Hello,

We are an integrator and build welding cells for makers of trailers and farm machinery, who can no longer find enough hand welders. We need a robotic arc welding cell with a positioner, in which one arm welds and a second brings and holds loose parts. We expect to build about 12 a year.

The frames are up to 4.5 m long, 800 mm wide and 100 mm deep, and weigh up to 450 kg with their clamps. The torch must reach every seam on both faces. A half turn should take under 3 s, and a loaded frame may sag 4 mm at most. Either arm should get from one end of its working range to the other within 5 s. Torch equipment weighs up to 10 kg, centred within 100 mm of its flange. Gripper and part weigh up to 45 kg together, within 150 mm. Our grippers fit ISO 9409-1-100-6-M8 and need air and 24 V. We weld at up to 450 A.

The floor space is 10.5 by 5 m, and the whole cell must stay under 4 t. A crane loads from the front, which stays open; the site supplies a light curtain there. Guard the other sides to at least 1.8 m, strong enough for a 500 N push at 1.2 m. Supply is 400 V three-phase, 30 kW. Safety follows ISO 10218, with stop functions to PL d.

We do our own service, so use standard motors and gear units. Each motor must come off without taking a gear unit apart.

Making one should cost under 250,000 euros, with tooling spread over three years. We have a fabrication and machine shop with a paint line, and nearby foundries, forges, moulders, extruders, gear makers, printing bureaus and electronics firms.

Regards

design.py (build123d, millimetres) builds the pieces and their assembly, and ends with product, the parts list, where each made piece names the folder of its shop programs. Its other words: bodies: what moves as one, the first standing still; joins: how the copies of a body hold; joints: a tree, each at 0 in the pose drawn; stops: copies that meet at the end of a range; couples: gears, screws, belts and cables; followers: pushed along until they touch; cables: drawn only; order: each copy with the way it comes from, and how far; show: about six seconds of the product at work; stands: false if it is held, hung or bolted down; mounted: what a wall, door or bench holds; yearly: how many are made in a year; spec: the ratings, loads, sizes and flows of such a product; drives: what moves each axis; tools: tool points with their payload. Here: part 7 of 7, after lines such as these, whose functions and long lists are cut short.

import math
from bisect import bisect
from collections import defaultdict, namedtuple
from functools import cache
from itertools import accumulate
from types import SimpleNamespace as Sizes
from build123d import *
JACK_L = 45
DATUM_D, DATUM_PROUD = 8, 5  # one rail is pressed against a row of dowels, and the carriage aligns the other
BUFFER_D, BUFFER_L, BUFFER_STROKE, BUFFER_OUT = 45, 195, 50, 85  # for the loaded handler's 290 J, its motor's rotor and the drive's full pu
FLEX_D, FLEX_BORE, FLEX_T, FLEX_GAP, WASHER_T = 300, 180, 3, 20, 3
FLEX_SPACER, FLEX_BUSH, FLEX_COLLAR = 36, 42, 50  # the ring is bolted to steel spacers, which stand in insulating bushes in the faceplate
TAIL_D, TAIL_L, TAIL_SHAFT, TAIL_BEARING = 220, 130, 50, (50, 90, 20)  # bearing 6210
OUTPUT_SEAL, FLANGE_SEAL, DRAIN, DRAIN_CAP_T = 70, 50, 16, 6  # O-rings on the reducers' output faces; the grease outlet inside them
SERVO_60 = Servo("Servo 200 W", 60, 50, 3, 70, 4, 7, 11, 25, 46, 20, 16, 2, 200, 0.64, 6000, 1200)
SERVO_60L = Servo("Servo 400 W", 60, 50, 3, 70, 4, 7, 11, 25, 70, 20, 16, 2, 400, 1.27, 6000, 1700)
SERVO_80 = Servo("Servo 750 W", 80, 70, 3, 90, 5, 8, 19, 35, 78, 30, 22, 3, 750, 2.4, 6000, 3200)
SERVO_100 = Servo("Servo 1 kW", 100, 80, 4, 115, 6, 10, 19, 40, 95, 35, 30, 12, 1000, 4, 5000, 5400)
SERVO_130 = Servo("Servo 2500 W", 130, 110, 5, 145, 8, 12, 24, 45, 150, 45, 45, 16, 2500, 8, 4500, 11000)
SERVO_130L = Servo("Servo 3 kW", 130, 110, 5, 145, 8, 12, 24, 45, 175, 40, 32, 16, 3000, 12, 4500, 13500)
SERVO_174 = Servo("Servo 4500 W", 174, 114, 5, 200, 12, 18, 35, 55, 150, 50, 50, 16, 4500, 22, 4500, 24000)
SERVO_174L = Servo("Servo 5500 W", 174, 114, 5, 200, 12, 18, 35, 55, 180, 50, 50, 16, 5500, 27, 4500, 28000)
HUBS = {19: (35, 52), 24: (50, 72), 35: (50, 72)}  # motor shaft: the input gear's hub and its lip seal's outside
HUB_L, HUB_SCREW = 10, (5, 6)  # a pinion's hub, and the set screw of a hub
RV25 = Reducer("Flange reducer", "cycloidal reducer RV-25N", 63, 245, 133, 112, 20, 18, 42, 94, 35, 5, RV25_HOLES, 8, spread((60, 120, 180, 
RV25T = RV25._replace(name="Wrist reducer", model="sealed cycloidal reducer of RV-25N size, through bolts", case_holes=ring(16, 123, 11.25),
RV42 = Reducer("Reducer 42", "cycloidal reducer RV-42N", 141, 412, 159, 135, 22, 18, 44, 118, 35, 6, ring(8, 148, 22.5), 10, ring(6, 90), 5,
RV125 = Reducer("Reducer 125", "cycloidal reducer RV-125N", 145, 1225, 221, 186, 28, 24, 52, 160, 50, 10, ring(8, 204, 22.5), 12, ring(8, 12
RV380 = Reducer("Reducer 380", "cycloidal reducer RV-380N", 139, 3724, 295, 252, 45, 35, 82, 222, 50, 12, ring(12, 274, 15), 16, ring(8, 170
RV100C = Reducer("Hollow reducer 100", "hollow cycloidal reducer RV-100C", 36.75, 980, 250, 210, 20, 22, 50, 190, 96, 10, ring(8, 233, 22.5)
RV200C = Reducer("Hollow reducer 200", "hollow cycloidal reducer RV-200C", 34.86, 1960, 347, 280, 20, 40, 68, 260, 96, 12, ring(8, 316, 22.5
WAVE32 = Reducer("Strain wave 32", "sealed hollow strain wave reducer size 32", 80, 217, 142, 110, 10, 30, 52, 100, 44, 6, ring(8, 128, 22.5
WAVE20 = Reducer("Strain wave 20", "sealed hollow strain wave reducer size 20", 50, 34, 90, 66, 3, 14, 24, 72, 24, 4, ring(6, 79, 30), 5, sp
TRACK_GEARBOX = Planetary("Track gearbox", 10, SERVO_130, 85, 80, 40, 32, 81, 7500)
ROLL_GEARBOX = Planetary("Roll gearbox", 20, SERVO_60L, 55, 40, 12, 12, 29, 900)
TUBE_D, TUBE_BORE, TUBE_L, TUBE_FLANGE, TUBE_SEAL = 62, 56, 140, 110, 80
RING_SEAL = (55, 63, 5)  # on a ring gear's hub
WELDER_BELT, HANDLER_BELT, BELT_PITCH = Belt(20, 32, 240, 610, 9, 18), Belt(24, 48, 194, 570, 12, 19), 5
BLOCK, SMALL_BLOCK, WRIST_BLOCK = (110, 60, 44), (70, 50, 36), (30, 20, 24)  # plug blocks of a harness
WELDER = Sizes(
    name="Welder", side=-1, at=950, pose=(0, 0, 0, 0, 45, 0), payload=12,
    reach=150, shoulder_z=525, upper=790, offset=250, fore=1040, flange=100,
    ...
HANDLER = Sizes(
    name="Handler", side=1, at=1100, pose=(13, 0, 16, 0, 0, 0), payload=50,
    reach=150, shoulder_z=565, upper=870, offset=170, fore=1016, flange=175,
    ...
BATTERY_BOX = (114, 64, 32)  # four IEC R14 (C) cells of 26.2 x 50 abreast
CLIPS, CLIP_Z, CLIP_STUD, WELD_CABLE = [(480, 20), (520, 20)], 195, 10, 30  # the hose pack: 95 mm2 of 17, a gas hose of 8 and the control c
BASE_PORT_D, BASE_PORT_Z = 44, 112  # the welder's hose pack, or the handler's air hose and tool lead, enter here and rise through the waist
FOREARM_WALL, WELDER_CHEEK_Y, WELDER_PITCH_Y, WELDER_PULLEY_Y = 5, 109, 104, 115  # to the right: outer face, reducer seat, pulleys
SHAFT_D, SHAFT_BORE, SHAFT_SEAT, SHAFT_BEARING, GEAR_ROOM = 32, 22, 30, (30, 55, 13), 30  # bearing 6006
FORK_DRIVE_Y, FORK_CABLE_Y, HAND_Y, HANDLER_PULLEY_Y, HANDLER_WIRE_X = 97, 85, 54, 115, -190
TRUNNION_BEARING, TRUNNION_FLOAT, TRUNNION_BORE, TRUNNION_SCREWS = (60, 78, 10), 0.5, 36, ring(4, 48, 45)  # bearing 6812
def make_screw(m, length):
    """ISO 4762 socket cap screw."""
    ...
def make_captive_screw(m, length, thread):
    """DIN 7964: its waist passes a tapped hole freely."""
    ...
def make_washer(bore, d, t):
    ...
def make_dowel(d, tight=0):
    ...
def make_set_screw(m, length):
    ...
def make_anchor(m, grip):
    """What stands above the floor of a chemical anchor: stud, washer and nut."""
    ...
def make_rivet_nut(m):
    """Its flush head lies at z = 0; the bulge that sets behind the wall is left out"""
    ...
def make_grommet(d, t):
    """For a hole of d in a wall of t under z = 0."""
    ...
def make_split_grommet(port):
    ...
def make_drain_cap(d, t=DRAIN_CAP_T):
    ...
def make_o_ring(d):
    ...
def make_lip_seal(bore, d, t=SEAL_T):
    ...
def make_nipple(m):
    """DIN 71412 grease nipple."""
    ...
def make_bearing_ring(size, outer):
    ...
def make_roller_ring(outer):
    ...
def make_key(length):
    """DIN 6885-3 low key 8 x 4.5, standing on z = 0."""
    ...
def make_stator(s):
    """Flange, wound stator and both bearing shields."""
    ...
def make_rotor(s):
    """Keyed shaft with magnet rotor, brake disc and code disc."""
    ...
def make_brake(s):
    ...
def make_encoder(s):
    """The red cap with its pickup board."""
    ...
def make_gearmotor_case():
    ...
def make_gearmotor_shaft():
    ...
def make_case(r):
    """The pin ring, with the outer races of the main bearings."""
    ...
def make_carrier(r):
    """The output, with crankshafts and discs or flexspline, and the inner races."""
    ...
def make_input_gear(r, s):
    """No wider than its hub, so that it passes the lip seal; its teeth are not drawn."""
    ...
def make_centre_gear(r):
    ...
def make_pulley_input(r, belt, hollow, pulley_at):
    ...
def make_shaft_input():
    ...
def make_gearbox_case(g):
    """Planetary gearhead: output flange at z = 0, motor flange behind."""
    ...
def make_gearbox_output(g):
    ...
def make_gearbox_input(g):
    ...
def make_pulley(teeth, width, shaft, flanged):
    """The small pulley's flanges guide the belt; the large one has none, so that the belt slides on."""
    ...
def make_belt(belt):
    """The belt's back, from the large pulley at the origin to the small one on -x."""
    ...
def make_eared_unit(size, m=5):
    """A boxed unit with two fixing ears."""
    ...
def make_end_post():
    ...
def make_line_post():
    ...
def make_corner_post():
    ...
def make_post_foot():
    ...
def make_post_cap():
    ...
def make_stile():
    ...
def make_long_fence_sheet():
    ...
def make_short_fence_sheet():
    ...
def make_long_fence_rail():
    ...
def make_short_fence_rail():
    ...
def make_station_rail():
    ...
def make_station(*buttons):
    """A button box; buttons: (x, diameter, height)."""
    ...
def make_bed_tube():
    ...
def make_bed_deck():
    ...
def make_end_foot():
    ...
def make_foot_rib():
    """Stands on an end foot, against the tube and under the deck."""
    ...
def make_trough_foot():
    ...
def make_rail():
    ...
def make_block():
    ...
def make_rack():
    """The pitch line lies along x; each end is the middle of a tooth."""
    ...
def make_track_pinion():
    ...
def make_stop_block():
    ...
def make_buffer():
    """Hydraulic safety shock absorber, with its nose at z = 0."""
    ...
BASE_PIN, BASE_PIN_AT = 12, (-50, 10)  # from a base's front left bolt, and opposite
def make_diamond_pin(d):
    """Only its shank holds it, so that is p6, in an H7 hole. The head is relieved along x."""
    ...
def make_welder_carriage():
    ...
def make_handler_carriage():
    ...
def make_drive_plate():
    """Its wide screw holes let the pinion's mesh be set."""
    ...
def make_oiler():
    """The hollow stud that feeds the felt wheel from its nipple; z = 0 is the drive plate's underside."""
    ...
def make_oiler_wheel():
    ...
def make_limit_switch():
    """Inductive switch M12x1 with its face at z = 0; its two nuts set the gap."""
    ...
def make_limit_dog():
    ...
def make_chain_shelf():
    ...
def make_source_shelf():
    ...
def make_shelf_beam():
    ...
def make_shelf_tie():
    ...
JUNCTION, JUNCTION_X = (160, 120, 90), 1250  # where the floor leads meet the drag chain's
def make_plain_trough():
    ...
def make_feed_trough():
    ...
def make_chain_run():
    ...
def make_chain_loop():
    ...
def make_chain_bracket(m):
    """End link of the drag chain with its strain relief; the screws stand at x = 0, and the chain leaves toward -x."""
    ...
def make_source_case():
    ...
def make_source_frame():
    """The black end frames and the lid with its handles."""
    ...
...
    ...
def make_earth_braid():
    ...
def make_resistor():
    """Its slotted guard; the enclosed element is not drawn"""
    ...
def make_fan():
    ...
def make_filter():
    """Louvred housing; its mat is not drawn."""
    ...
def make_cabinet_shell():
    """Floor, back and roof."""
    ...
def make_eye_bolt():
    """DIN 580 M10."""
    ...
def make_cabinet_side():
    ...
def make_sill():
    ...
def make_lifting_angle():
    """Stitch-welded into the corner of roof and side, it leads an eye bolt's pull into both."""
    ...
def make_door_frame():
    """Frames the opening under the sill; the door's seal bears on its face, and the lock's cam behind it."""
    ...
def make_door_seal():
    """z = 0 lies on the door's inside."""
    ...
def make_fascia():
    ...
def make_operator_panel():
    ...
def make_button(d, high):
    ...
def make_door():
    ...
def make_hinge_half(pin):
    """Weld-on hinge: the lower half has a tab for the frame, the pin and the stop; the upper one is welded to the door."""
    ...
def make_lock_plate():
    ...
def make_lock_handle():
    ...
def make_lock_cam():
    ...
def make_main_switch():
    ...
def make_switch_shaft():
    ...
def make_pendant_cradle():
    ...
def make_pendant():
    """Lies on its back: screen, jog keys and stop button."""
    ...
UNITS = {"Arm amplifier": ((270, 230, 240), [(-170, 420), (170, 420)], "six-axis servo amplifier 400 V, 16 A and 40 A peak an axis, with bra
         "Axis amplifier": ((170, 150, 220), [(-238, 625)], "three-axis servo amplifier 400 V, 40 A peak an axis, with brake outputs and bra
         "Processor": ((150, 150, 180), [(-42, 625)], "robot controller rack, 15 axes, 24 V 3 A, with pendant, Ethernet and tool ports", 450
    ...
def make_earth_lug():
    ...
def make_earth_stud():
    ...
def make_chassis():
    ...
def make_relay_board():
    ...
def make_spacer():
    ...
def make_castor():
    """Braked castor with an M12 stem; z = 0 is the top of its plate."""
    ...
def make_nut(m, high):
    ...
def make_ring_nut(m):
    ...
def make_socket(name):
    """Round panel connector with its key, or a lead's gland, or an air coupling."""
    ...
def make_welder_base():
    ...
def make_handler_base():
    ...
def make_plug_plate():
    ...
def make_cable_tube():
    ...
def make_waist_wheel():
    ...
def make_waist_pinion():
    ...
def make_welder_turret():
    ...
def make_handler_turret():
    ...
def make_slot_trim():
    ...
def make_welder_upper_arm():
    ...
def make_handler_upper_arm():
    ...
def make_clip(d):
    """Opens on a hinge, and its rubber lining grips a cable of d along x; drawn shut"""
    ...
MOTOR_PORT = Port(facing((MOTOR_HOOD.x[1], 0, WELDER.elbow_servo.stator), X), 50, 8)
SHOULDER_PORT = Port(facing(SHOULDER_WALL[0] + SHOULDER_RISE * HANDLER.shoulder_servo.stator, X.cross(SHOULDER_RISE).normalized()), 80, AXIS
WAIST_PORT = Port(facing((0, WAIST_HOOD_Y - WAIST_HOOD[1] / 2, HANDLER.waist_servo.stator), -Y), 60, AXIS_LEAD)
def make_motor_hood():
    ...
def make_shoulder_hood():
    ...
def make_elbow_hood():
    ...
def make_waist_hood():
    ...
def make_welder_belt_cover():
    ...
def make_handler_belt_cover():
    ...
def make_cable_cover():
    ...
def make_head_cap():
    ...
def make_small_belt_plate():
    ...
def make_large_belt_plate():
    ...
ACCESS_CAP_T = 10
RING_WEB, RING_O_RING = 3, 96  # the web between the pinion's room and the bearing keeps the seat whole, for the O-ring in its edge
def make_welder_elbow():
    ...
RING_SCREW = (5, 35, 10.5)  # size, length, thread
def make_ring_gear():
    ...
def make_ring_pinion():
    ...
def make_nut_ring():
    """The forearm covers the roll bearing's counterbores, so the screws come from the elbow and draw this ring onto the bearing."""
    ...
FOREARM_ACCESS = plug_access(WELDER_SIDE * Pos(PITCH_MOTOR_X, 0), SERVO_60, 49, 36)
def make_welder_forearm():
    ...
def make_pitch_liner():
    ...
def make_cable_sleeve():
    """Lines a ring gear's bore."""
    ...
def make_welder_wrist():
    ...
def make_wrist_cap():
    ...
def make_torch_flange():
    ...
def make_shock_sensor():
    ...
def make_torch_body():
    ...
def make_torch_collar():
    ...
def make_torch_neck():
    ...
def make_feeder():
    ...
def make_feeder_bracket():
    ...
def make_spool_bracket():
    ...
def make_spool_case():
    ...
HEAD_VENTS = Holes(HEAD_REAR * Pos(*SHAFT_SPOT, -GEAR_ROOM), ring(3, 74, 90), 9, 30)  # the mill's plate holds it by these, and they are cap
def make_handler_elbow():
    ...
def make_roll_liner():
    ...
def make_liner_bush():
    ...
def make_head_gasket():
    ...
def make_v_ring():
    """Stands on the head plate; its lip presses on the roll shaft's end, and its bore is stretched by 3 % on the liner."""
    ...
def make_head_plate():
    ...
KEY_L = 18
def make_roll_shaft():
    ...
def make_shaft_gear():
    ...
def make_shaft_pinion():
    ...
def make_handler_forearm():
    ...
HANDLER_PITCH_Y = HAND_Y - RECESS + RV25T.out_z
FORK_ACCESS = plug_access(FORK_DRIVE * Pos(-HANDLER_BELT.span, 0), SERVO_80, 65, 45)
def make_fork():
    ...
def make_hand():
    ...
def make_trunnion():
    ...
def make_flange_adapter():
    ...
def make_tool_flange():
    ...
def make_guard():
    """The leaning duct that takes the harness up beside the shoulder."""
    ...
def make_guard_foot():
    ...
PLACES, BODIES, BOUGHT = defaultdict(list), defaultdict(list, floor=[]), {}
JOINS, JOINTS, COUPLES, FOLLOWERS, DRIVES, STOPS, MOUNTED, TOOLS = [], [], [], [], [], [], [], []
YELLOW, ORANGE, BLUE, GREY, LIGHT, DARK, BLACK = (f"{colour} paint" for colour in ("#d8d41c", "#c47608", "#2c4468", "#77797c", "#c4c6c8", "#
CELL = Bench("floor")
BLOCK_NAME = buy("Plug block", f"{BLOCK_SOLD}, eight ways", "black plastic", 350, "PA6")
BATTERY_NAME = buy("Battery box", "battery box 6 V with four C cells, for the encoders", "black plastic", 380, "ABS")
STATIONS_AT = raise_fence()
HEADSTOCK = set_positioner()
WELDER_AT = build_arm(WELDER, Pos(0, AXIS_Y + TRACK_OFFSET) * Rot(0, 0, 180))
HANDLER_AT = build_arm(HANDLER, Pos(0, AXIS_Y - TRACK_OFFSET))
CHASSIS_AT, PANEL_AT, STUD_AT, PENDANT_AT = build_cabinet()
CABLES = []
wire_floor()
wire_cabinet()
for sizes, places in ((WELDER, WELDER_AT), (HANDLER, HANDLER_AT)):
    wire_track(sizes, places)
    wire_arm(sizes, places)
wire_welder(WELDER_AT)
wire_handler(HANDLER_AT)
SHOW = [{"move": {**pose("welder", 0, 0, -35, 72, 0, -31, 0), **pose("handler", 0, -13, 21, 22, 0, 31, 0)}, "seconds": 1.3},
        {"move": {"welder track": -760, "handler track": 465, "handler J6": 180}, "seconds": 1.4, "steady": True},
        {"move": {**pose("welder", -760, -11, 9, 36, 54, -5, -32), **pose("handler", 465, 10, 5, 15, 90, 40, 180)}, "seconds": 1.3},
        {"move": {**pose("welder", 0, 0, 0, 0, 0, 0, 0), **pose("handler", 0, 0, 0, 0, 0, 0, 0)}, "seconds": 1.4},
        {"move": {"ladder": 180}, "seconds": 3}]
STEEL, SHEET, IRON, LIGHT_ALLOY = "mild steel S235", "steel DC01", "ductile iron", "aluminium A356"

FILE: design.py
MADE = [(STEEL, BLUE, "End post, Line post, Corner post, Post foot"), (STEEL, ORANGE, "Stile, Long fence rail, Short fence rail, Station rail"),
        (STEEL, LIGHT, "Bed tube, Bed deck, End foot, Trough foot, Foot rib"), (STEEL, YELLOW, "Stand shell, Stand front, Stand side, Stand sole, Guard, Guard foot"),
        ("alloy steel 42CrMo4", DARK, "Stop block"), (STEEL, DARK, "Limit dog, Welder carriage, Handler carriage, Drive plate, Chain shelf, Source shelf, Shelf beam, Shelf tie, Plain trough, Feed trough, Ladder beam, Rung, End plate, Plug plate"),
        (STEEL, BLACK, "Faceplate, Tail housing, Feeder bracket, Spool bracket, Sill, Lifting angle, Door frame"), (STEEL, "zinc steel", "Bearing spacer, Ladder spacer, Nut ring, Cable tube, Small belt plate, Large belt plate"),
        ("spring steel", "steel", "Flex plate"), ("phenolic laminate", "#3a2a20 plastic", "Tail cap, Insulating spacer, Insulating washer"), ("rubber NBR", "black rubber", "Head gasket"),
        ("steel C45", "steel", "Rack, Tail spindle, Roll shaft, Trunnion"), ("steel C45", "blackened steel", "Tool flange"),
        ("brass CW617N", "brass", "Slip sleeve"), ("acetal (POM)", "white plastic", "Liner bush"), ("aluminium 6061-T6", "aluminium", "Roll liner, Pitch liner"),
        ("alloy steel 42CrMo4", "steel", "Track pinion, Waist wheel, Waist pinion, Ring gear, Ring pinion, Shaft gear, Shaft pinion"),
        (SHEET, BLACK, "Cabinet shell, Cabinet side"), (SHEET, LIGHT, "Fascia, Door"), (SHEET, DARK, "Operator panel"), ("galvanised steel DX51D", "zinc steel", "Chassis"), ("FR4", "green", "Relay board"),
        (IRON, GREY, "Welder base, Handler base"), (IRON, YELLOW, "Upright, Welder turret, Handler turret, Welder upper arm, Handler upper arm"),
        (LIGHT_ALLOY, YELLOW, "Welder elbow, Handler elbow, Welder forearm, Handler forearm, Welder wrist, Fork, Hand"),
        ("aluminium 6061-T6", YELLOW, "Head plate, Flange adapter"), ("aluminium 5052-H32", YELLOW, "Wrist cap"), ("aluminium 7075-T6", "black anodised aluminium", "Torch flange"),
        (STEEL, "steel", "Earth pad"), (SHEET, BLACK, "Pendant cradle"),
        ("PA12", YELLOW, "Motor hood, Shoulder hood, Elbow hood, Waist hood, Head cap, Welder belt cover, Handler belt cover"), ("PA12", DARK, "Cable cover")]


def copies(name, piece):
    return [at * piece for at in PLACES[name]]


if __name__ == "__main__":
    assembly = Compound(children=[
        *copies("Post foot", make_post_foot()),  # Post foot
        *copies("End post", make_end_post()),  # End post
        *copies("Line post", make_line_post()),  # Line post
        *copies("Corner post", make_corner_post()),  # Corner post
        *copies("Stile", make_stile()),  # Stile
        *copies("Long fence rail", make_long_fence_rail()),  # Long fence rail
        *copies("Short fence rail", make_short_fence_rail()),  # Short fence rail
        *copies("Station rail", make_station_rail()),  # Station rail
        *copies("Stand shell", make_stand_shell()),  # Stand shell
        *copies("Stand sole", make_stand_sole()),  # Stand sole
        *copies("Stand front", make_stand_front()),  # Stand front
        *copies("Stand side", make_stand_side()),  # Stand side
        *copies("Upright", make_upright()),  # Upright
        *copies("Faceplate", make_faceplate()),  # Faceplate
        *copies("Tail spindle", make_tail_spindle()),  # Tail spindle
        *copies("Tail housing", make_tail_housing()),  # Tail housing
        *copies("Bearing spacer", make_bearing_spacer()),  # Bearing spacer
        *copies("Slip sleeve", make_slip_sleeve()),  # Slip sleeve
        *copies("Tail cap", make_tail_cap()),  # Tail cap
        *copies("Ladder beam", make_ladder_beam()),  # Ladder beam
        *copies("Rung", make_rung()),  # Rung
        *copies("End plate", make_end_plate()),  # End plate
        *copies("Flex plate", make_flex_plate()),  # Flex plate
        *copies("Insulating spacer", make_insulating_spacer()),  # Insulating spacer
        *copies("Insulating washer", make_insulating_washer()),  # Insulating washer
        *copies("Ladder spacer", make_ladder_spacer()),  # Ladder spacer
        *copies("Earth pad", make_earth_pad()),  # Earth pad
        *copies("Bed tube", make_bed_tube()),  # Bed tube
        *copies("End foot", make_end_foot()),  # End foot
        *copies("Trough foot", make_trough_foot()),  # Trough foot
        *copies("Foot rib", make_foot_rib()),  # Foot rib
        *copies("Bed deck", make_bed_deck()),  # Bed deck
        *copies("Rack", make_rack()),  # Rack
        *copies("Limit dog", make_limit_dog()),  # Limit dog
        *copies("Stop block", make_stop_block()),  # Stop block
        *copies("Plain trough", make_plain_trough()),  # Plain trough
        *copies("Feed trough", make_feed_trough()),  # Feed trough
        *copies("Source shelf", make_source_shelf()),  # Source shelf
        *copies("Shelf beam", make_shelf_beam()),  # Shelf beam
        *copies("Shelf tie", make_shelf_tie()),  # Shelf tie
        *copies("Welder carriage", make_welder_carriage()),  # Welder carriage
        *copies("Drive plate", make_drive_plate()),  # Drive plate
        *copies("Track pinion", make_track_pinion()),  # Track pinion
        *copies("Welder turret", make_welder_turret()),  # Welder turret
        *copies("Waist wheel", make_waist_wheel()),  # Waist wheel
        *copies("Waist pinion", make_waist_pinion()),  # Waist pinion
        *copies("Welder base", make_welder_base()),  # Welder base
        *copies("Cable tube", make_cable_tube()),  # Cable tube
        *copies("Plug plate", make_plug_plate()),  # Plug plate
        *copies("Welder upper arm", make_welder_upper_arm()),  # Welder upper arm
        *copies("Welder wrist", make_welder_wrist()),  # Welder wrist
        *copies("Torch flange", make_torch_flange()),  # Torch flange
        *copies("Ring gear", make_ring_gear()),  # Ring gear
        *copies("Ring pinion", make_ring_pinion()),  # Ring pinion
        *copies("Wrist cap", make_wrist_cap()),  # Wrist cap
        *copies("Welder forearm", make_welder_forearm()),  # Welder forearm
        *copies("Pitch liner", make_pitch_liner()),  # Pitch liner
        *copies("Small belt plate", make_small_belt_plate()),  # Small belt plate
        *copies("Welder belt cover", make_welder_belt_cover()),  # Welder belt cover
        *copies("Nut ring", make_nut_ring()),  # Nut ring
        *copies("Welder elbow", make_welder_elbow()),  # Welder elbow
        *copies("Head cap", make_head_cap()),  # Head cap
        *copies("Motor hood", make_motor_hood()),  # Motor hood
        *copies("Feeder bracket", make_feeder_bracket()),  # Feeder bracket
        *copies("Spool bracket", make_spool_bracket()),  # Spool bracket
        *copies("Chain shelf", make_chain_shelf()),  # Chain shelf
        *copies("Handler carriage", make_handler_carriage()),  # Handler carriage
        *copies("Handler turret", make_handler_turret()),  # Handler turret
        *copies("Shoulder hood", make_shoulder_hood()),  # Shoulder hood
        *copies("Waist hood", make_waist_hood()),  # Waist hood
        *copies("Guard foot", make_guard_foot()),  # Guard foot
        *copies("Guard", make_guard()),  # Guard
        *copies("Handler base", make_handler_base()),  # Handler base
        *copies("Handler upper arm", make_handler_upper_arm()),  # Handler upper arm
        *copies("Handler elbow", make_handler_elbow()),  # Handler elbow
        *copies("Roll shaft", make_roll_shaft()),  # Roll shaft
        *copies("Shaft gear", make_shaft_gear()),  # Shaft gear
        *copies("Handler forearm", make_handler_forearm()),  # Handler forearm
        *copies("Fork", make_fork()),  # Fork
        *copies("Liner bush", make_liner_bush()),  # Liner bush
        *copies("Hand", make_hand()),  # Hand
        *copies("Flange adapter", make_flange_adapter()),  # Flange adapter
        *copies("Tool flange", make_tool_flange()),  # Tool flange
        *copies("Trunnion", make_trunnion()),  # Trunnion
        *copies("Large belt plate", make_large_belt_plate()),  # Large belt plate
        *copies("Handler belt cover", make_handler_belt_cover()),  # Handler belt cover
        *copies("Cable cover", make_cable_cover()),  # Cable cover
        *copies("Head gasket", make_head_gasket()),  # Head gasket
        *copies("Head plate", make_head_plate()),  # Head plate
        *copies("Roll liner", make_roll_liner()),  # Roll liner
        *copies("Shaft pinion", make_shaft_pinion()),  # Shaft pinion
        *copies("Elbow hood", make_elbow_hood()),  # Elbow hood
        *copies("Cabinet shell", make_cabinet_shell()),  # Cabinet shell
        *copies("Chassis", make_chassis()),  # Chassis
        *copies("Cabinet side", make_cabinet_side()),  # Cabinet side
        *copies("Sill", make_sill()),  # Sill
        *copies("Lifting angle", make_lifting_angle()),  # Lifting angle
        *copies("Door frame", make_door_frame()),  # Door frame
        *copies("Relay board", make_relay_board()),  # Relay board
        *copies("Door", make_door()),  # Door
        *copies("Fascia", make_fascia()),  # Fascia
        *copies("Operator panel", make_operator_panel()),  # Operator panel
        *copies("Pendant cradle", make_pendant_cradle()),  # Pendant cradle
        *copies("Rivet nut M6", make_rivet_nut(6)),  # Rivet nut M6
        *copies("Post cap", make_post_cap()),  # Post cap
        *copies("Anchor M10x10", make_anchor(10, 10)),  # Anchor M10x10
        *copies("Short fence sheet", make_short_fence_sheet()),  # Short fence sheet
        *copies("Long fence sheet", make_long_fence_sheet()),  # Long fence sheet
        *copies("Stop station", make_station((0, 40, 30))),  # Stop station
        *copies("Start station", make_station((-50, 40, 30), (0, 26, 14), (50, 26, 14))),  # Start station
        *copies("Check-out station", make_station((-35, 40, 30), (35, 26, 14))),  # Check-out station
        *copies("Jack screw", make_set_screw(16, JACK_L)),  # Jack screw
        *copies("Nut M12", make_nut(12, 10.8)),  # Nut M12
        *copies("Anchor M16x12", make_anchor(16, 12)),  # Anchor M16x12
        *copies("O-ring 186", make_o_ring(186)),  # O-ring 186
        *copies("Reducer 125 case", make_case(RV125)),  # Reducer 125 case
        *copies("Reducer 125 carrier", make_carrier(RV125)),  # Reducer 125 carrier
        *copies("Reducer 125 input 35", make_input_gear(RV125, SERVO_174)),  # Reducer 125 input 35
        *copies("Lip seal 50", make_lip_seal(*HUBS[35])),  # Lip seal 50
        *copies("O-ring 114", make_o_ring(114)),  # O-ring 114
        *copies("Servo 4500 W stator", make_stator(SERVO_174)),  # Servo 4500 W stator
        *copies("Servo 4500 W rotor", make_rotor(SERVO_174)),  # Servo 4500 W rotor
        *copies("Servo 4500 W brake", make_brake(SERVO_174)),  # Servo 4500 W brake
        *copies("Servo 4500 W encoder", make_encoder(SERVO_174)),  # Servo 4500 W encoder
        *copies("O-ring 70", make_o_ring(70)),  # O-ring 70
        *copies("Bearing 6210 inner ring", make_bearing_ring(TAIL_BEARING, False)),  # Bearing 6210 inner ring
        *copies("Bearing 6210 outer ring", make_bearing_ring(TAIL_BEARING, True)),  # Bearing 6210 outer ring
        *copies("Earth brush", make_brush()),  # Earth brush
        *copies("Washer M16", make_washer(17, 30, WASHER_T)),  # Washer M16
        *copies("Wide washer M16", make_washer(17, FLEX_COLLAR, WASHER_T)),  # Wide washer M16
        *copies("Nut M16", make_nut(16, 14.8)),  # Nut M16
        *copies("Washer M10", make_washer(10.5, 20, 2)),  # Washer M10
        *copies("Earth braid", make_earth_braid()),  # Earth braid
        *copies("Grease nipple M10", make_nipple(10)),  # Grease nipple M10
        *copies("Anchor M16x20", make_anchor(16, 20)),  # Anchor M16x20
        *copies("Dowel", make_dowel(DATUM_D)),  # Dowel
        *copies("Dowel 5", make_dowel(5)),  # Dowel 5
        *copies("Dowel 12", make_dowel(12)),  # Dowel 12
        *copies("Diamond pin", make_diamond_pin(BASE_PIN)),  # Diamond pin
        *copies("Diamond pin 5", make_diamond_pin(5)),  # Diamond pin 5
        *copies("Diamond pin 8", make_diamond_pin(8)),  # Diamond pin 8
        *copies("Rail", make_rail()),  # Rail
        *copies("Guide block", make_block()),  # Guide block
        *copies("Buffer", make_buffer()),  # Buffer
        *copies("Ring nut M45", make_ring_nut(BUFFER_D)),  # Ring nut M45
        *copies("Rivet nut M5", make_rivet_nut(5)),  # Rivet nut M5
        *copies("Junction box", make_eared_unit(JUNCTION)),  # Junction box
        *copies("Earth lug", make_earth_lug()),  # Earth lug
        *copies("Fixed chain bracket", make_chain_bracket(5)),  # Fixed chain bracket
        *copies("Source case", make_source_case()),  # Source case
        *copies("Source frame", make_source_frame()),  # Source frame
        *copies("Rack oiler", make_oiler()),  # Rack oiler
        *copies("Oiler wheel", make_oiler_wheel()),  # Oiler wheel
        *copies("Limit switch", make_limit_switch()),  # Limit switch
        *copies("Switch nut", make_ring_nut(12)),  # Switch nut
        *copies("Track gearbox case", make_gearbox_case(TRACK_GEARBOX)),  # Track gearbox case
        *copies("Track gearbox output", make_gearbox_output(TRACK_GEARBOX)),  # Track gearbox output
        *copies("Track gearbox input", make_gearbox_input(TRACK_GEARBOX)),  # Track gearbox input
        *copies("Hub screw", make_set_screw(*HUB_SCREW)),  # Hub screw
        *copies("Servo 2500 W stator", make_stator(SERVO_130)),  # Servo 2500 W stator
        *copies("Servo 2500 W rotor", make_rotor(SERVO_130)),  # Servo 2500 W rotor
        *copies("Servo 2500 W brake", make_brake(SERVO_130)),  # Servo 2500 W brake
        *copies("Servo 2500 W encoder", make_encoder(SERVO_130)),  # Servo 2500 W encoder
        *copies("Moving chain bracket", make_chain_bracket(6)),  # Moving chain bracket
        *copies("Energy chain run", make_chain_run()),  # Energy chain run
        *copies("Energy chain loop", make_chain_loop()),  # Energy chain loop
        *copies("Lip seal 62", make_lip_seal(TUBE_D, TUBE_SEAL)),  # Lip seal 62
        *copies("O-ring 210", make_o_ring(210)),  # O-ring 210
        *copies("Hollow reducer 100 case", make_case(RV100C)),  # Hollow reducer 100 case
        *copies("Hollow reducer 100 carrier", make_carrier(RV100C)),  # Hollow reducer 100 carrier
        *copies("Hollow reducer 100 centre gear", make_centre_gear(RV100C)),  # Hollow reducer 100 centre gear
        *copies("O-ring 110", make_o_ring(110)),  # O-ring 110
        *copies("Reducer 125 input 24", make_input_gear(RV125, SERVO_130)),  # Reducer 125 input 24
        *copies("Grease nipple", make_nipple(6)),  # Grease nipple
        *copies("Plug block", make_eared_unit(BLOCK)),  # Plug block
        *copies("Small plug block", make_eared_unit(SMALL_BLOCK)),  # Small plug block
        *copies("Socket", make_socket("Socket")),  # Socket
        *copies("Motor inlet", make_socket("Motor inlet")),  # Motor inlet
        *copies("Signal socket", make_socket("Signal socket")),  # Signal socket
        *copies("Axis socket", make_socket("Axis socket")),  # Axis socket
        *copies("Source socket", make_socket("Source socket")),  # Source socket
        *copies("Safety socket", make_socket("Safety socket")),  # Safety socket
        *copies("Pendant socket", make_socket("Pendant socket")),  # Pendant socket
        *copies("Data socket", make_socket("Data socket")),  # Data socket
        *copies("Tool socket", make_socket("Tool socket")),  # Tool socket
        *copies("Air coupling", make_socket("Air coupling")),  # Air coupling
        *copies("Mains gland", make_socket("Mains gland")),  # Mains gland
        *copies("Resistor gland", make_socket("Resistor gland")),  # Resistor gland
        *copies("Braking resistor", make_resistor()),  # Braking resistor
        *copies("Socket nut", make_ring_nut(36)),  # Socket nut
        *copies("Ring nut M16", make_ring_nut(16)),  # Ring nut M16
        *copies("Ring nut M20", make_ring_nut(20)),  # Ring nut M20

        *copies("Ring nut M25", make_ring_nut(25)),  # Ring nut M25
        *copies("Ring nut M32", make_ring_nut(32)),  # Ring nut M32
        *copies("Ring nut M40", make_ring_nut(40)),  # Ring nut M40
        *copies("Battery box", make_eared_unit(BATTERY_BOX)),  # Battery box
        *copies("Drain cap", make_drain_cap(DRAIN)),  # Drain cap
        *copies("Roller inner ring", make_roller_ring(False)),  # Roller inner ring
        *copies("Roller outer ring", make_roller_ring(True)),  # Roller outer ring
        *copies("Cable sleeve", make_cable_sleeve()),  # Cable sleeve
        *copies("Ring screw", make_captive_screw(*RING_SCREW)),  # Ring screw
        *copies("Lip seal 55", make_lip_seal(*RING_SEAL)),  # Lip seal 55
        *copies("O-ring 96", make_o_ring(RING_O_RING)),  # O-ring 96
        *copies("Wrist plug block", make_eared_unit(WRIST_BLOCK, 4)),  # Wrist plug block
        *copies("Gearmotor case", make_gearmotor_case()),  # Gearmotor case
        *copies("Gearmotor shaft", make_gearmotor_shaft()),  # Gearmotor shaft
        *copies("Set screw", make_set_screw(5, 16)),  # Set screw
        *copies("Grommet 24x8", make_grommet(24, 8)),  # Grommet 24x8
        *copies("Strain wave 20 case", make_case(WAVE20)),  # Strain wave 20 case
        *copies("Strain wave 20 carrier", make_carrier(WAVE20)),  # Strain wave 20 carrier
        *copies("Strain wave 20 input", make_pulley_input(WAVE20, WELDER_BELT, 13, WELDER_PULLEY_Y - WELDER_PITCH_Y)),  # Strain wave 20 input
        *copies("Servo 200 W stator", make_stator(SERVO_60)),  # Servo 200 W stator
        *copies("Servo 200 W rotor", make_rotor(SERVO_60)),  # Servo 200 W rotor
        *copies("Servo 200 W brake", make_brake(SERVO_60)),  # Servo 200 W brake
        *copies("Servo 200 W encoder", make_encoder(SERVO_60)),  # Servo 200 W encoder
        *copies("Pulley 20 x 9", make_pulley(WELDER_BELT.small, WELDER_BELT.width, SERVO_60.shaft, True)),  # Pulley 20 x 9
        *copies("Pulley 32 x 9", make_pulley(WELDER_BELT.large, WELDER_BELT.width, WELDER_BELT.shaft, False)),  # Pulley 32 x 9
        *copies("Belt 9", make_belt(WELDER_BELT)),  # Belt 9
        *copies("Roll gearbox case", make_gearbox_case(ROLL_GEARBOX)),  # Roll gearbox case
        *copies("Roll gearbox output", make_gearbox_output(ROLL_GEARBOX)),  # Roll gearbox output
        *copies("Roll gearbox input", make_gearbox_input(ROLL_GEARBOX)),  # Roll gearbox input
        *copies("Servo 400 W stator", make_stator(SERVO_60L)),  # Servo 400 W stator
        *copies("Servo 400 W rotor", make_rotor(SERVO_60L)),  # Servo 400 W rotor
        *copies("Servo 400 W brake", make_brake(SERVO_60L)),  # Servo 400 W brake
        *copies("Servo 400 W encoder", make_encoder(SERVO_60L)),  # Servo 400 W encoder
        *copies("O-ring 135", make_o_ring(135)),  # O-ring 135
        *copies("Reducer 42 case", make_case(RV42)),  # Reducer 42 case
        *copies("Reducer 42 carrier", make_carrier(RV42)),  # Reducer 42 carrier
        *copies("Reducer 42 input 19", make_input_gear(RV42, SERVO_100)),  # Reducer 42 input 19
        *copies("Lip seal 35", make_lip_seal(*HUBS[19])),  # Lip seal 35
        *copies("O-ring 80", make_o_ring(80)),  # O-ring 80
        *copies("Servo 1 kW stator", make_stator(SERVO_100)),  # Servo 1 kW stator
        *copies("Servo 1 kW rotor", make_rotor(SERVO_100)),  # Servo 1 kW rotor
        *copies("Servo 1 kW brake", make_brake(SERVO_100)),  # Servo 1 kW brake
        *copies("Servo 1 kW encoder", make_encoder(SERVO_100)),  # Servo 1 kW encoder
        *copies("Feeder", make_feeder()),  # Feeder
        *copies("Shock sensor", make_shock_sensor()),  # Shock sensor
        *copies("Torch body", make_torch_body()),  # Torch body
        *copies("Torch collar", make_torch_collar()),  # Torch collar
        *copies("Torch neck", make_torch_neck()),  # Torch neck
        *copies("Cable clip", make_clip(WELD_CABLE)),  # Cable clip
        *copies("Harness clip 18", make_clip(WELDER.harness)),  # Harness clip 18
        *copies("Harness clip 26", make_clip(HANDLER.harness)),  # Harness clip 26
        *copies("Slot trim", make_slot_trim()),  # Slot trim
        *copies("Spool case", make_spool_case()),  # Spool case
        *copies("O-ring 280", make_o_ring(280)),  # O-ring 280
        *copies("Hollow reducer 200 case", make_case(RV200C)),  # Hollow reducer 200 case
        *copies("Hollow reducer 200 carrier", make_carrier(RV200C)),  # Hollow reducer 200 carrier
        *copies("Hollow reducer 200 centre gear", make_centre_gear(RV200C)),  # Hollow reducer 200 centre gear
        *copies("Servo 3 kW stator", make_stator(SERVO_130L)),  # Servo 3 kW stator
        *copies("Servo 3 kW rotor", make_rotor(SERVO_130L)),  # Servo 3 kW rotor
        *copies("Servo 3 kW brake", make_brake(SERVO_130L)),  # Servo 3 kW brake
        *copies("Servo 3 kW encoder", make_encoder(SERVO_130L)),  # Servo 3 kW encoder
        *copies("O-ring 252", make_o_ring(252)),  # O-ring 252
        *copies("Reducer 380 case", make_case(RV380)),  # Reducer 380 case
        *copies("Reducer 380 carrier", make_carrier(RV380)),  # Reducer 380 carrier
        *copies("Reducer 380 input 35", make_input_gear(RV380, SERVO_174L)),  # Reducer 380 input 35
        *copies("Servo 5500 W stator", make_stator(SERVO_174L)),  # Servo 5500 W stator
        *copies("Servo 5500 W rotor", make_rotor(SERVO_174L)),  # Servo 5500 W rotor
        *copies("Servo 5500 W brake", make_brake(SERVO_174L)),  # Servo 5500 W brake
        *copies("Servo 5500 W encoder", make_encoder(SERVO_174L)),  # Servo 5500 W encoder
        *copies("Grommet 40x3", make_grommet(40, 3)),  # Grommet 40x3
        *copies("Bearing 6006 inner ring", make_bearing_ring(SHAFT_BEARING, False)),  # Bearing 6006 inner ring
        *copies("Bearing 6006 outer ring", make_bearing_ring(SHAFT_BEARING, True)),  # Bearing 6006 outer ring
        *copies("Key", make_key(KEY_L)),  # Key
        *copies("Vent plug", make_drain_cap(HEAD_VENTS.d)),  # Vent plug
        *copies("Access cap 36", make_drain_cap(FOREARM_ACCESS.d, ACCESS_CAP_T)),  # Access cap 36
        *copies("Access cap 45", make_drain_cap(FORK_ACCESS.d, ACCESS_CAP_T)),  # Access cap 45
        *copies("V-ring", make_v_ring()),  # V-ring
        *copies("Grommet 30x8", make_grommet(30, 8)),  # Grommet 30x8
        *copies("Grommet 44x8", make_grommet(BASE_PORT_D, 8)),  # Grommet 44x8
        *copies("Split grommet 50", make_split_grommet(MOTOR_PORT)),  # Split grommet 50
        *copies("Split grommet 60", make_split_grommet(WAIST_PORT)),  # Split grommet 60
        *copies("Split grommet 80", make_split_grommet(SHOULDER_PORT)),  # Split grommet 80
        *copies("O-ring 112", make_o_ring(112)),  # O-ring 112
        *copies("Flange reducer case", make_case(RV25)),  # Flange reducer case
        *copies("Flange reducer carrier", make_carrier(RV25)),  # Flange reducer carrier
        *copies("Flange reducer input 19", make_input_gear(RV25, SERVO_80)),  # Flange reducer input 19
        *copies("Servo 750 W stator", make_stator(SERVO_80)),  # Servo 750 W stator
        *copies("Servo 750 W rotor", make_rotor(SERVO_80)),  # Servo 750 W rotor
        *copies("Servo 750 W brake", make_brake(SERVO_80)),  # Servo 750 W brake
        *copies("Servo 750 W encoder", make_encoder(SERVO_80)),  # Servo 750 W encoder
        *copies("O-ring 50", make_o_ring(50)),  # O-ring 50
        *copies("Wrist reducer case", make_case(RV25T)),  # Wrist reducer case
        *copies("Wrist reducer carrier", make_carrier(RV25T)),  # Wrist reducer carrier
        *copies("Wrist reducer input", make_pulley_input(RV25T, HANDLER_BELT, 0, HANDLER_PULLEY_Y - HANDLER_PITCH_Y)),  # Wrist reducer input
        *copies("Bearing 6812 inner ring", make_bearing_ring(TRUNNION_BEARING, False)),  # Bearing 6812 inner ring
        *copies("Bearing 6812 outer ring", make_bearing_ring(TRUNNION_BEARING, True)),  # Bearing 6812 outer ring
        *copies("Pulley 24 x 12", make_pulley(HANDLER_BELT.small, HANDLER_BELT.width, SERVO_80.shaft, True)),  # Pulley 24 x 12
        *copies("Pulley 48 x 12", make_pulley(HANDLER_BELT.large, HANDLER_BELT.width, HANDLER_BELT.shaft, False)),  # Pulley 48 x 12
        *copies("Belt 12", make_belt(HANDLER_BELT)),  # Belt 12
        *copies("Strain wave 32 case", make_case(WAVE32)),  # Strain wave 32 case
        *copies("Strain wave 32 carrier", make_carrier(WAVE32)),  # Strain wave 32 carrier
        *copies("Strain wave 32 input", make_shaft_input()),  # Strain wave 32 input
        *copies("Rivet nut M4", make_rivet_nut(4)),  # Rivet nut M4
        *copies("Rivet nut M3", make_rivet_nut(3)),  # Rivet nut M3
        *copies("Castor", make_castor()),  # Castor
        *copies("Eye bolt", make_eye_bolt()),  # Eye bolt
        *copies("Nut M10", make_nut(10, 8.4)),  # Nut M10
        *copies("Nut M6", make_nut(6, 5.2)),  # Nut M6
        *copies("Nut M4", make_nut(4, 3.2)),  # Nut M4
        *copies("Fan", make_fan()),  # Fan
        *copies("Filter", make_filter()),  # Filter
        *copies("Spacer", make_spacer()),  # Spacer
        *copies("Contactor", make_eared_unit(UNITS["Contactor"][0])),  # Contactor
        *copies("Fuse holder", make_eared_unit(UNITS["Fuse holder"][0])),  # Fuse holder
        *copies("Breaker", make_eared_unit(UNITS["Breaker"][0])),  # Breaker
        *copies("Branch breakers", make_eared_unit(UNITS["Branch breakers"][0])),  # Branch breakers
        *copies("Safety controller", make_eared_unit(UNITS["Safety controller"][0])),  # Safety controller
        *copies("Power supply", make_eared_unit(UNITS["Power supply"][0])),  # Power supply
        *copies("Circuit protector", make_eared_unit(UNITS["Circuit protector"][0])),  # Circuit protector
        *copies("Processor", make_eared_unit(UNITS["Processor"][0])),  # Processor
        *copies("Axis amplifier", make_eared_unit(UNITS["Axis amplifier"][0])),  # Axis amplifier
        *copies("Arm amplifier", make_eared_unit(UNITS["Arm amplifier"][0])),  # Arm amplifier
        *copies("Earth stud", make_earth_stud()),  # Earth stud
        *copies("Door seal", make_door_seal()),  # Door seal
        *copies("Lock plate", make_lock_plate()),  # Lock plate
        *copies("Lock knob", make_lock_handle()),  # Lock knob
        *copies("Hinge pin", make_hinge_half(True)),  # Hinge pin
        *copies("Hinge knuckle", make_hinge_half(False)),  # Hinge knuckle
        *copies("Lock cam", make_lock_cam()),  # Lock cam
        *copies("Main switch", make_main_switch()),  # Main switch
        *copies("Switch shaft", make_switch_shaft()),  # Switch shaft
        *copies("Teach pendant", make_pendant()),  # Teach pendant
        *copies("Stop button", make_button(40, 30)),  # Stop button
        *copies("Button nut", make_ring_nut(22)),  # Button nut
        *copies("Start button", make_button(26, 14)),  # Start button
        *copies("Reset button", make_button(26, 14)),  # Reset button
        *copies("Mode switch", make_button(26, 22)),  # Mode switch
        *copies("Power lamp", make_button(26, 14)),  # Power lamp
        *copies("Screw M3x16", make_screw(3, 16)),  # Screw M3x16
        *copies("Screw M4x10", make_screw(4, 10)),  # Screw M4x10
        *copies("Screw M4x12", make_screw(4, 12)),  # Screw M4x12
        *copies("Screw M4x16", make_screw(4, 16)),  # Screw M4x16
        *copies("Screw M4x35", make_screw(4, 35)),  # Screw M4x35
        *copies("Screw M4x45", make_screw(4, 45)),  # Screw M4x45
        *copies("Screw M5x8", make_screw(5, 8)),  # Screw M5x8
        *copies("Screw M5x10", make_screw(5, 10)),  # Screw M5x10
        *copies("Screw M5x12", make_screw(5, 12)),  # Screw M5x12
        *copies("Screw M5x16", make_screw(5, 16)),  # Screw M5x16
        *copies("Screw M5x20", make_screw(5, 20)),  # Screw M5x20
        *copies("Screw M5x30", make_screw(5, 30)),  # Screw M5x30
        *copies("Screw M5x55", make_screw(5, 55)),  # Screw M5x55
        *copies("Screw M5x70", make_screw(5, 70)),  # Screw M5x70
        *copies("Screw M6x12", make_screw(6, 12)),  # Screw M6x12
        *copies("Screw M6x16", make_screw(6, 16)),  # Screw M6x16
        *copies("Screw M6x20", make_screw(6, 20)),  # Screw M6x20
        *copies("Screw M6x30", make_screw(6, 30)),  # Screw M6x30
        *copies("Screw M8x20", make_screw(8, 20)),  # Screw M8x20
        *copies("Screw M8x25", make_screw(8, 25)),  # Screw M8x25
        *copies("Screw M8x30", make_screw(8, 30)),  # Screw M8x30
        *copies("Screw M8x45", make_screw(8, 45)),  # Screw M8x45
        *copies("Screw M8x65", make_screw(8, 65)),  # Screw M8x65
        *copies("Screw M10x20", make_screw(10, 20)),  # Screw M10x20
        *copies("Screw M10x30", make_screw(10, 30)),  # Screw M10x30
        *copies("Screw M10x40", make_screw(10, 40)),  # Screw M10x40
        *copies("Screw M10x45", make_screw(10, 45)),  # Screw M10x45
        *copies("Screw M12x25", make_screw(12, 25)),  # Screw M12x25
        *copies("Screw M12x30", make_screw(12, 30)),  # Screw M12x30
        *copies("Screw M12x35", make_screw(12, 35)),  # Screw M12x35
        *copies("Screw M12x40", make_screw(12, 40)),  # Screw M12x40
        *copies("Screw M12x45", make_screw(12, 45)),  # Screw M12x45
        *copies("Screw M12x55", make_screw(12, 55)),  # Screw M12x55
        *copies("Screw M12x60", make_screw(12, 60)),  # Screw M12x60
        *copies("Screw M16x25", make_screw(16, 25)),  # Screw M16x25
        *copies("Screw M16x50", make_screw(16, 50)),  # Screw M16x50
        *copies("Screw M16x55", make_screw(16, 55)),  # Screw M16x55
        *copies("Screw M16x80", make_screw(16, 80)),  # Screw M16x80
        *copies("Screw M20x55", make_screw(20, 55)),  # Screw M20x55
    ])

product = {
    "name": "Two-arm welding cell with positioner",
    "yearly": 12,
    "pieces": {**{name: {"folder": name.lower().replace(" ", "_"), "material": material, "finish": finish} for material, finish, names in MADE for name in names.split(", ")}, **BOUGHT},
    "bodies": dict(BODIES), "joins": JOINS, "joints": JOINTS, "couples": COUPLES, "followers": FOLLOWERS, "stops": STOPS,
    # The arms share the space over the ladder, so the controller interlocks them; the ranges are those of each axis by itself
    "drives": DRIVES, "tools": TOOLS, "order": CELL.steps, "show": SHOW,
    # Rails
    #   400 V three-phase, 50 A: shop mains, gland, main switch on the chassis (63 A, worked from the door), breaker; from there by the 6 A fuses to the power supply
    #   400 V switched: breaker, contactors 1 and 2 in series, branch breakers: 25 A to each arm amplifier, 16 A to the axis amplifier (40 A peak an axis; the handler's J2, held to its reducer's peak, draws 39 A, and the positioner, held likewise, 12 A),
    #     and 40 A by the source socket (63 A) to the welding source (22 kW, 10 mm2)
    #   750 V DC, 34 A in pulses: each amplifier's chopper, a screened lead (2 x 1.5 mm2, earth, and a pair for the thermal switch), its gland, its braking resistor.
    #     An open thermal switch trips the amplifier, and the safety controller drops both contactors
    #   Earth: the mains lead's core to a lug on the chassis, from there to the door's stud; a core in each floor lead to the junction box, and from there wires to lugs on the trough and on the carriage's shelf
    #   24 V, 40 A: power supply, 6 mm2 to the circuit protector, and from its channels: 12 A (2.5 mm2) the brakes; 4 A each (0.75 mm2) the amplifiers' logic and the processor;
    #     2 A each (0.75 mm2) the safety controller, the relay board and the tool socket; 1 A each (0.5 mm2 or more) the fans with the lamp, and the pendant
    #   24 V switched: the 12 A channel, the fourth poles of both contactors in series, the amplifiers' brake outputs, 15 brakes (0.8 A each at most)
    #   6 V: each arm's battery box keeps its encoders' counts, and the one in the cabinet those of the tracks and the positioner
    #   Welding, 500 A, by leads of 95 mm2 that carry 450 A only with pauses, so heavier ones must take their place: source, hose pack through the waist, feeder, torch, work, the job's own work lead to the free M10 hole of the bare earth pad, earth braid over the tail's coupling,
    #     the tail spindle's bare land, slip sleeve, earth brush, floor lead, drag chain, source. The ladder is insulated from both faceplates, so that their screws carry none of it
    #   Gas, 15 l/min: the shop's line, hose under the fence, junction box, drag chain, source, hose pack, the feeder's valve, torch cable, nozzle
    #   Gripper: air at 6 bar from the shop's line, and 24 V with three inputs and outputs from the processor by the cabinet's tool socket; both by junction box, drag chain and waist
    #     to the handler's turret block, in its harness to the elbow's block, and on to the coupling and socket in the head plate. The valves belong to the gripper
    # Motors, each with its brake and encoder
    #   The motors of 2.5 kW and more (13.5 A rated at most) have cores of 2.5 mm2 from amplifier to plug, and the smaller ones of 0.75 mm2 as far as the elbow
    #   Welder J1 to J6: arm amplifier 1, a motor and a signal lead by floor, junction box and drag chain to the base, cable tube, the turret's plug block (J1, J2),
    #     upper arm, the elbow's plug block (J3, J4), hollow forearm (J5), the wrist's plug block and pitch axis (J6)
    #   Handler J1 to J6: arm amplifier 2, and the same way to the turret; then guard, upper arm, the elbow's plug block (J3, J4), roll shaft (J5), cable cover and trunnion (J6)
    #   Tracks: axis amplifier, axis sockets, floor leads, drag chains. Positioner: axis amplifier, axis socket, floor lead
    #   Wire feeder, gas valve and shock sensor: welding source. Hose pack and torch cable each bundle current, gas and control cores, and are drawn as one strand
    # Safety
    #   Two channels each to the safety controller: the stop buttons of the cabinet, the pendant, the start station and, in series, the two left stations; the check-out button; the mode switch;
    #     the pendant's enabling switch; the guard socket for the site's light curtain or scanner across the open front.
    #     Limit switches and encoders reach it by the amplifiers and the bus, and it keeps every axis within its range
    #   Its two outputs go to J2 and work one force-guided relay each, and each of these one contactor by J4. A stop cuts the drives, the arc and the brakes' supply, and the brakes fall in
    #   The relays' break contacts and the contactors' mirror contacts (J3) lie in one loop back to it, so a welded contact bars the next start; J5 tells the processor
    #   Once the guard has been broken, an automatic run needs the check-out button at the far end of the cell, then a clear guard, and within 15 s the reset on the right end post, which overlooks the cell.
    #     It is started only there. The pendant jogs and teaches the 15 axes at 250 mm/s with its enabling switch held; in that mode the cabinet's buttons clear a fault and run a trial
    #   The processor has a bus cable to each amplifier, to the safety controller, to the pendant, to the data socket for programs, and by the source socket to the source
    "cables": CABLES,
    "stands": False, "mounted": MOUNTED,  # the cabinet stands free on its braked castors; anchors are drawn down to the floor only
    "spec": {"grams": 3300000, "volts": 400, "watts": 30000},
}
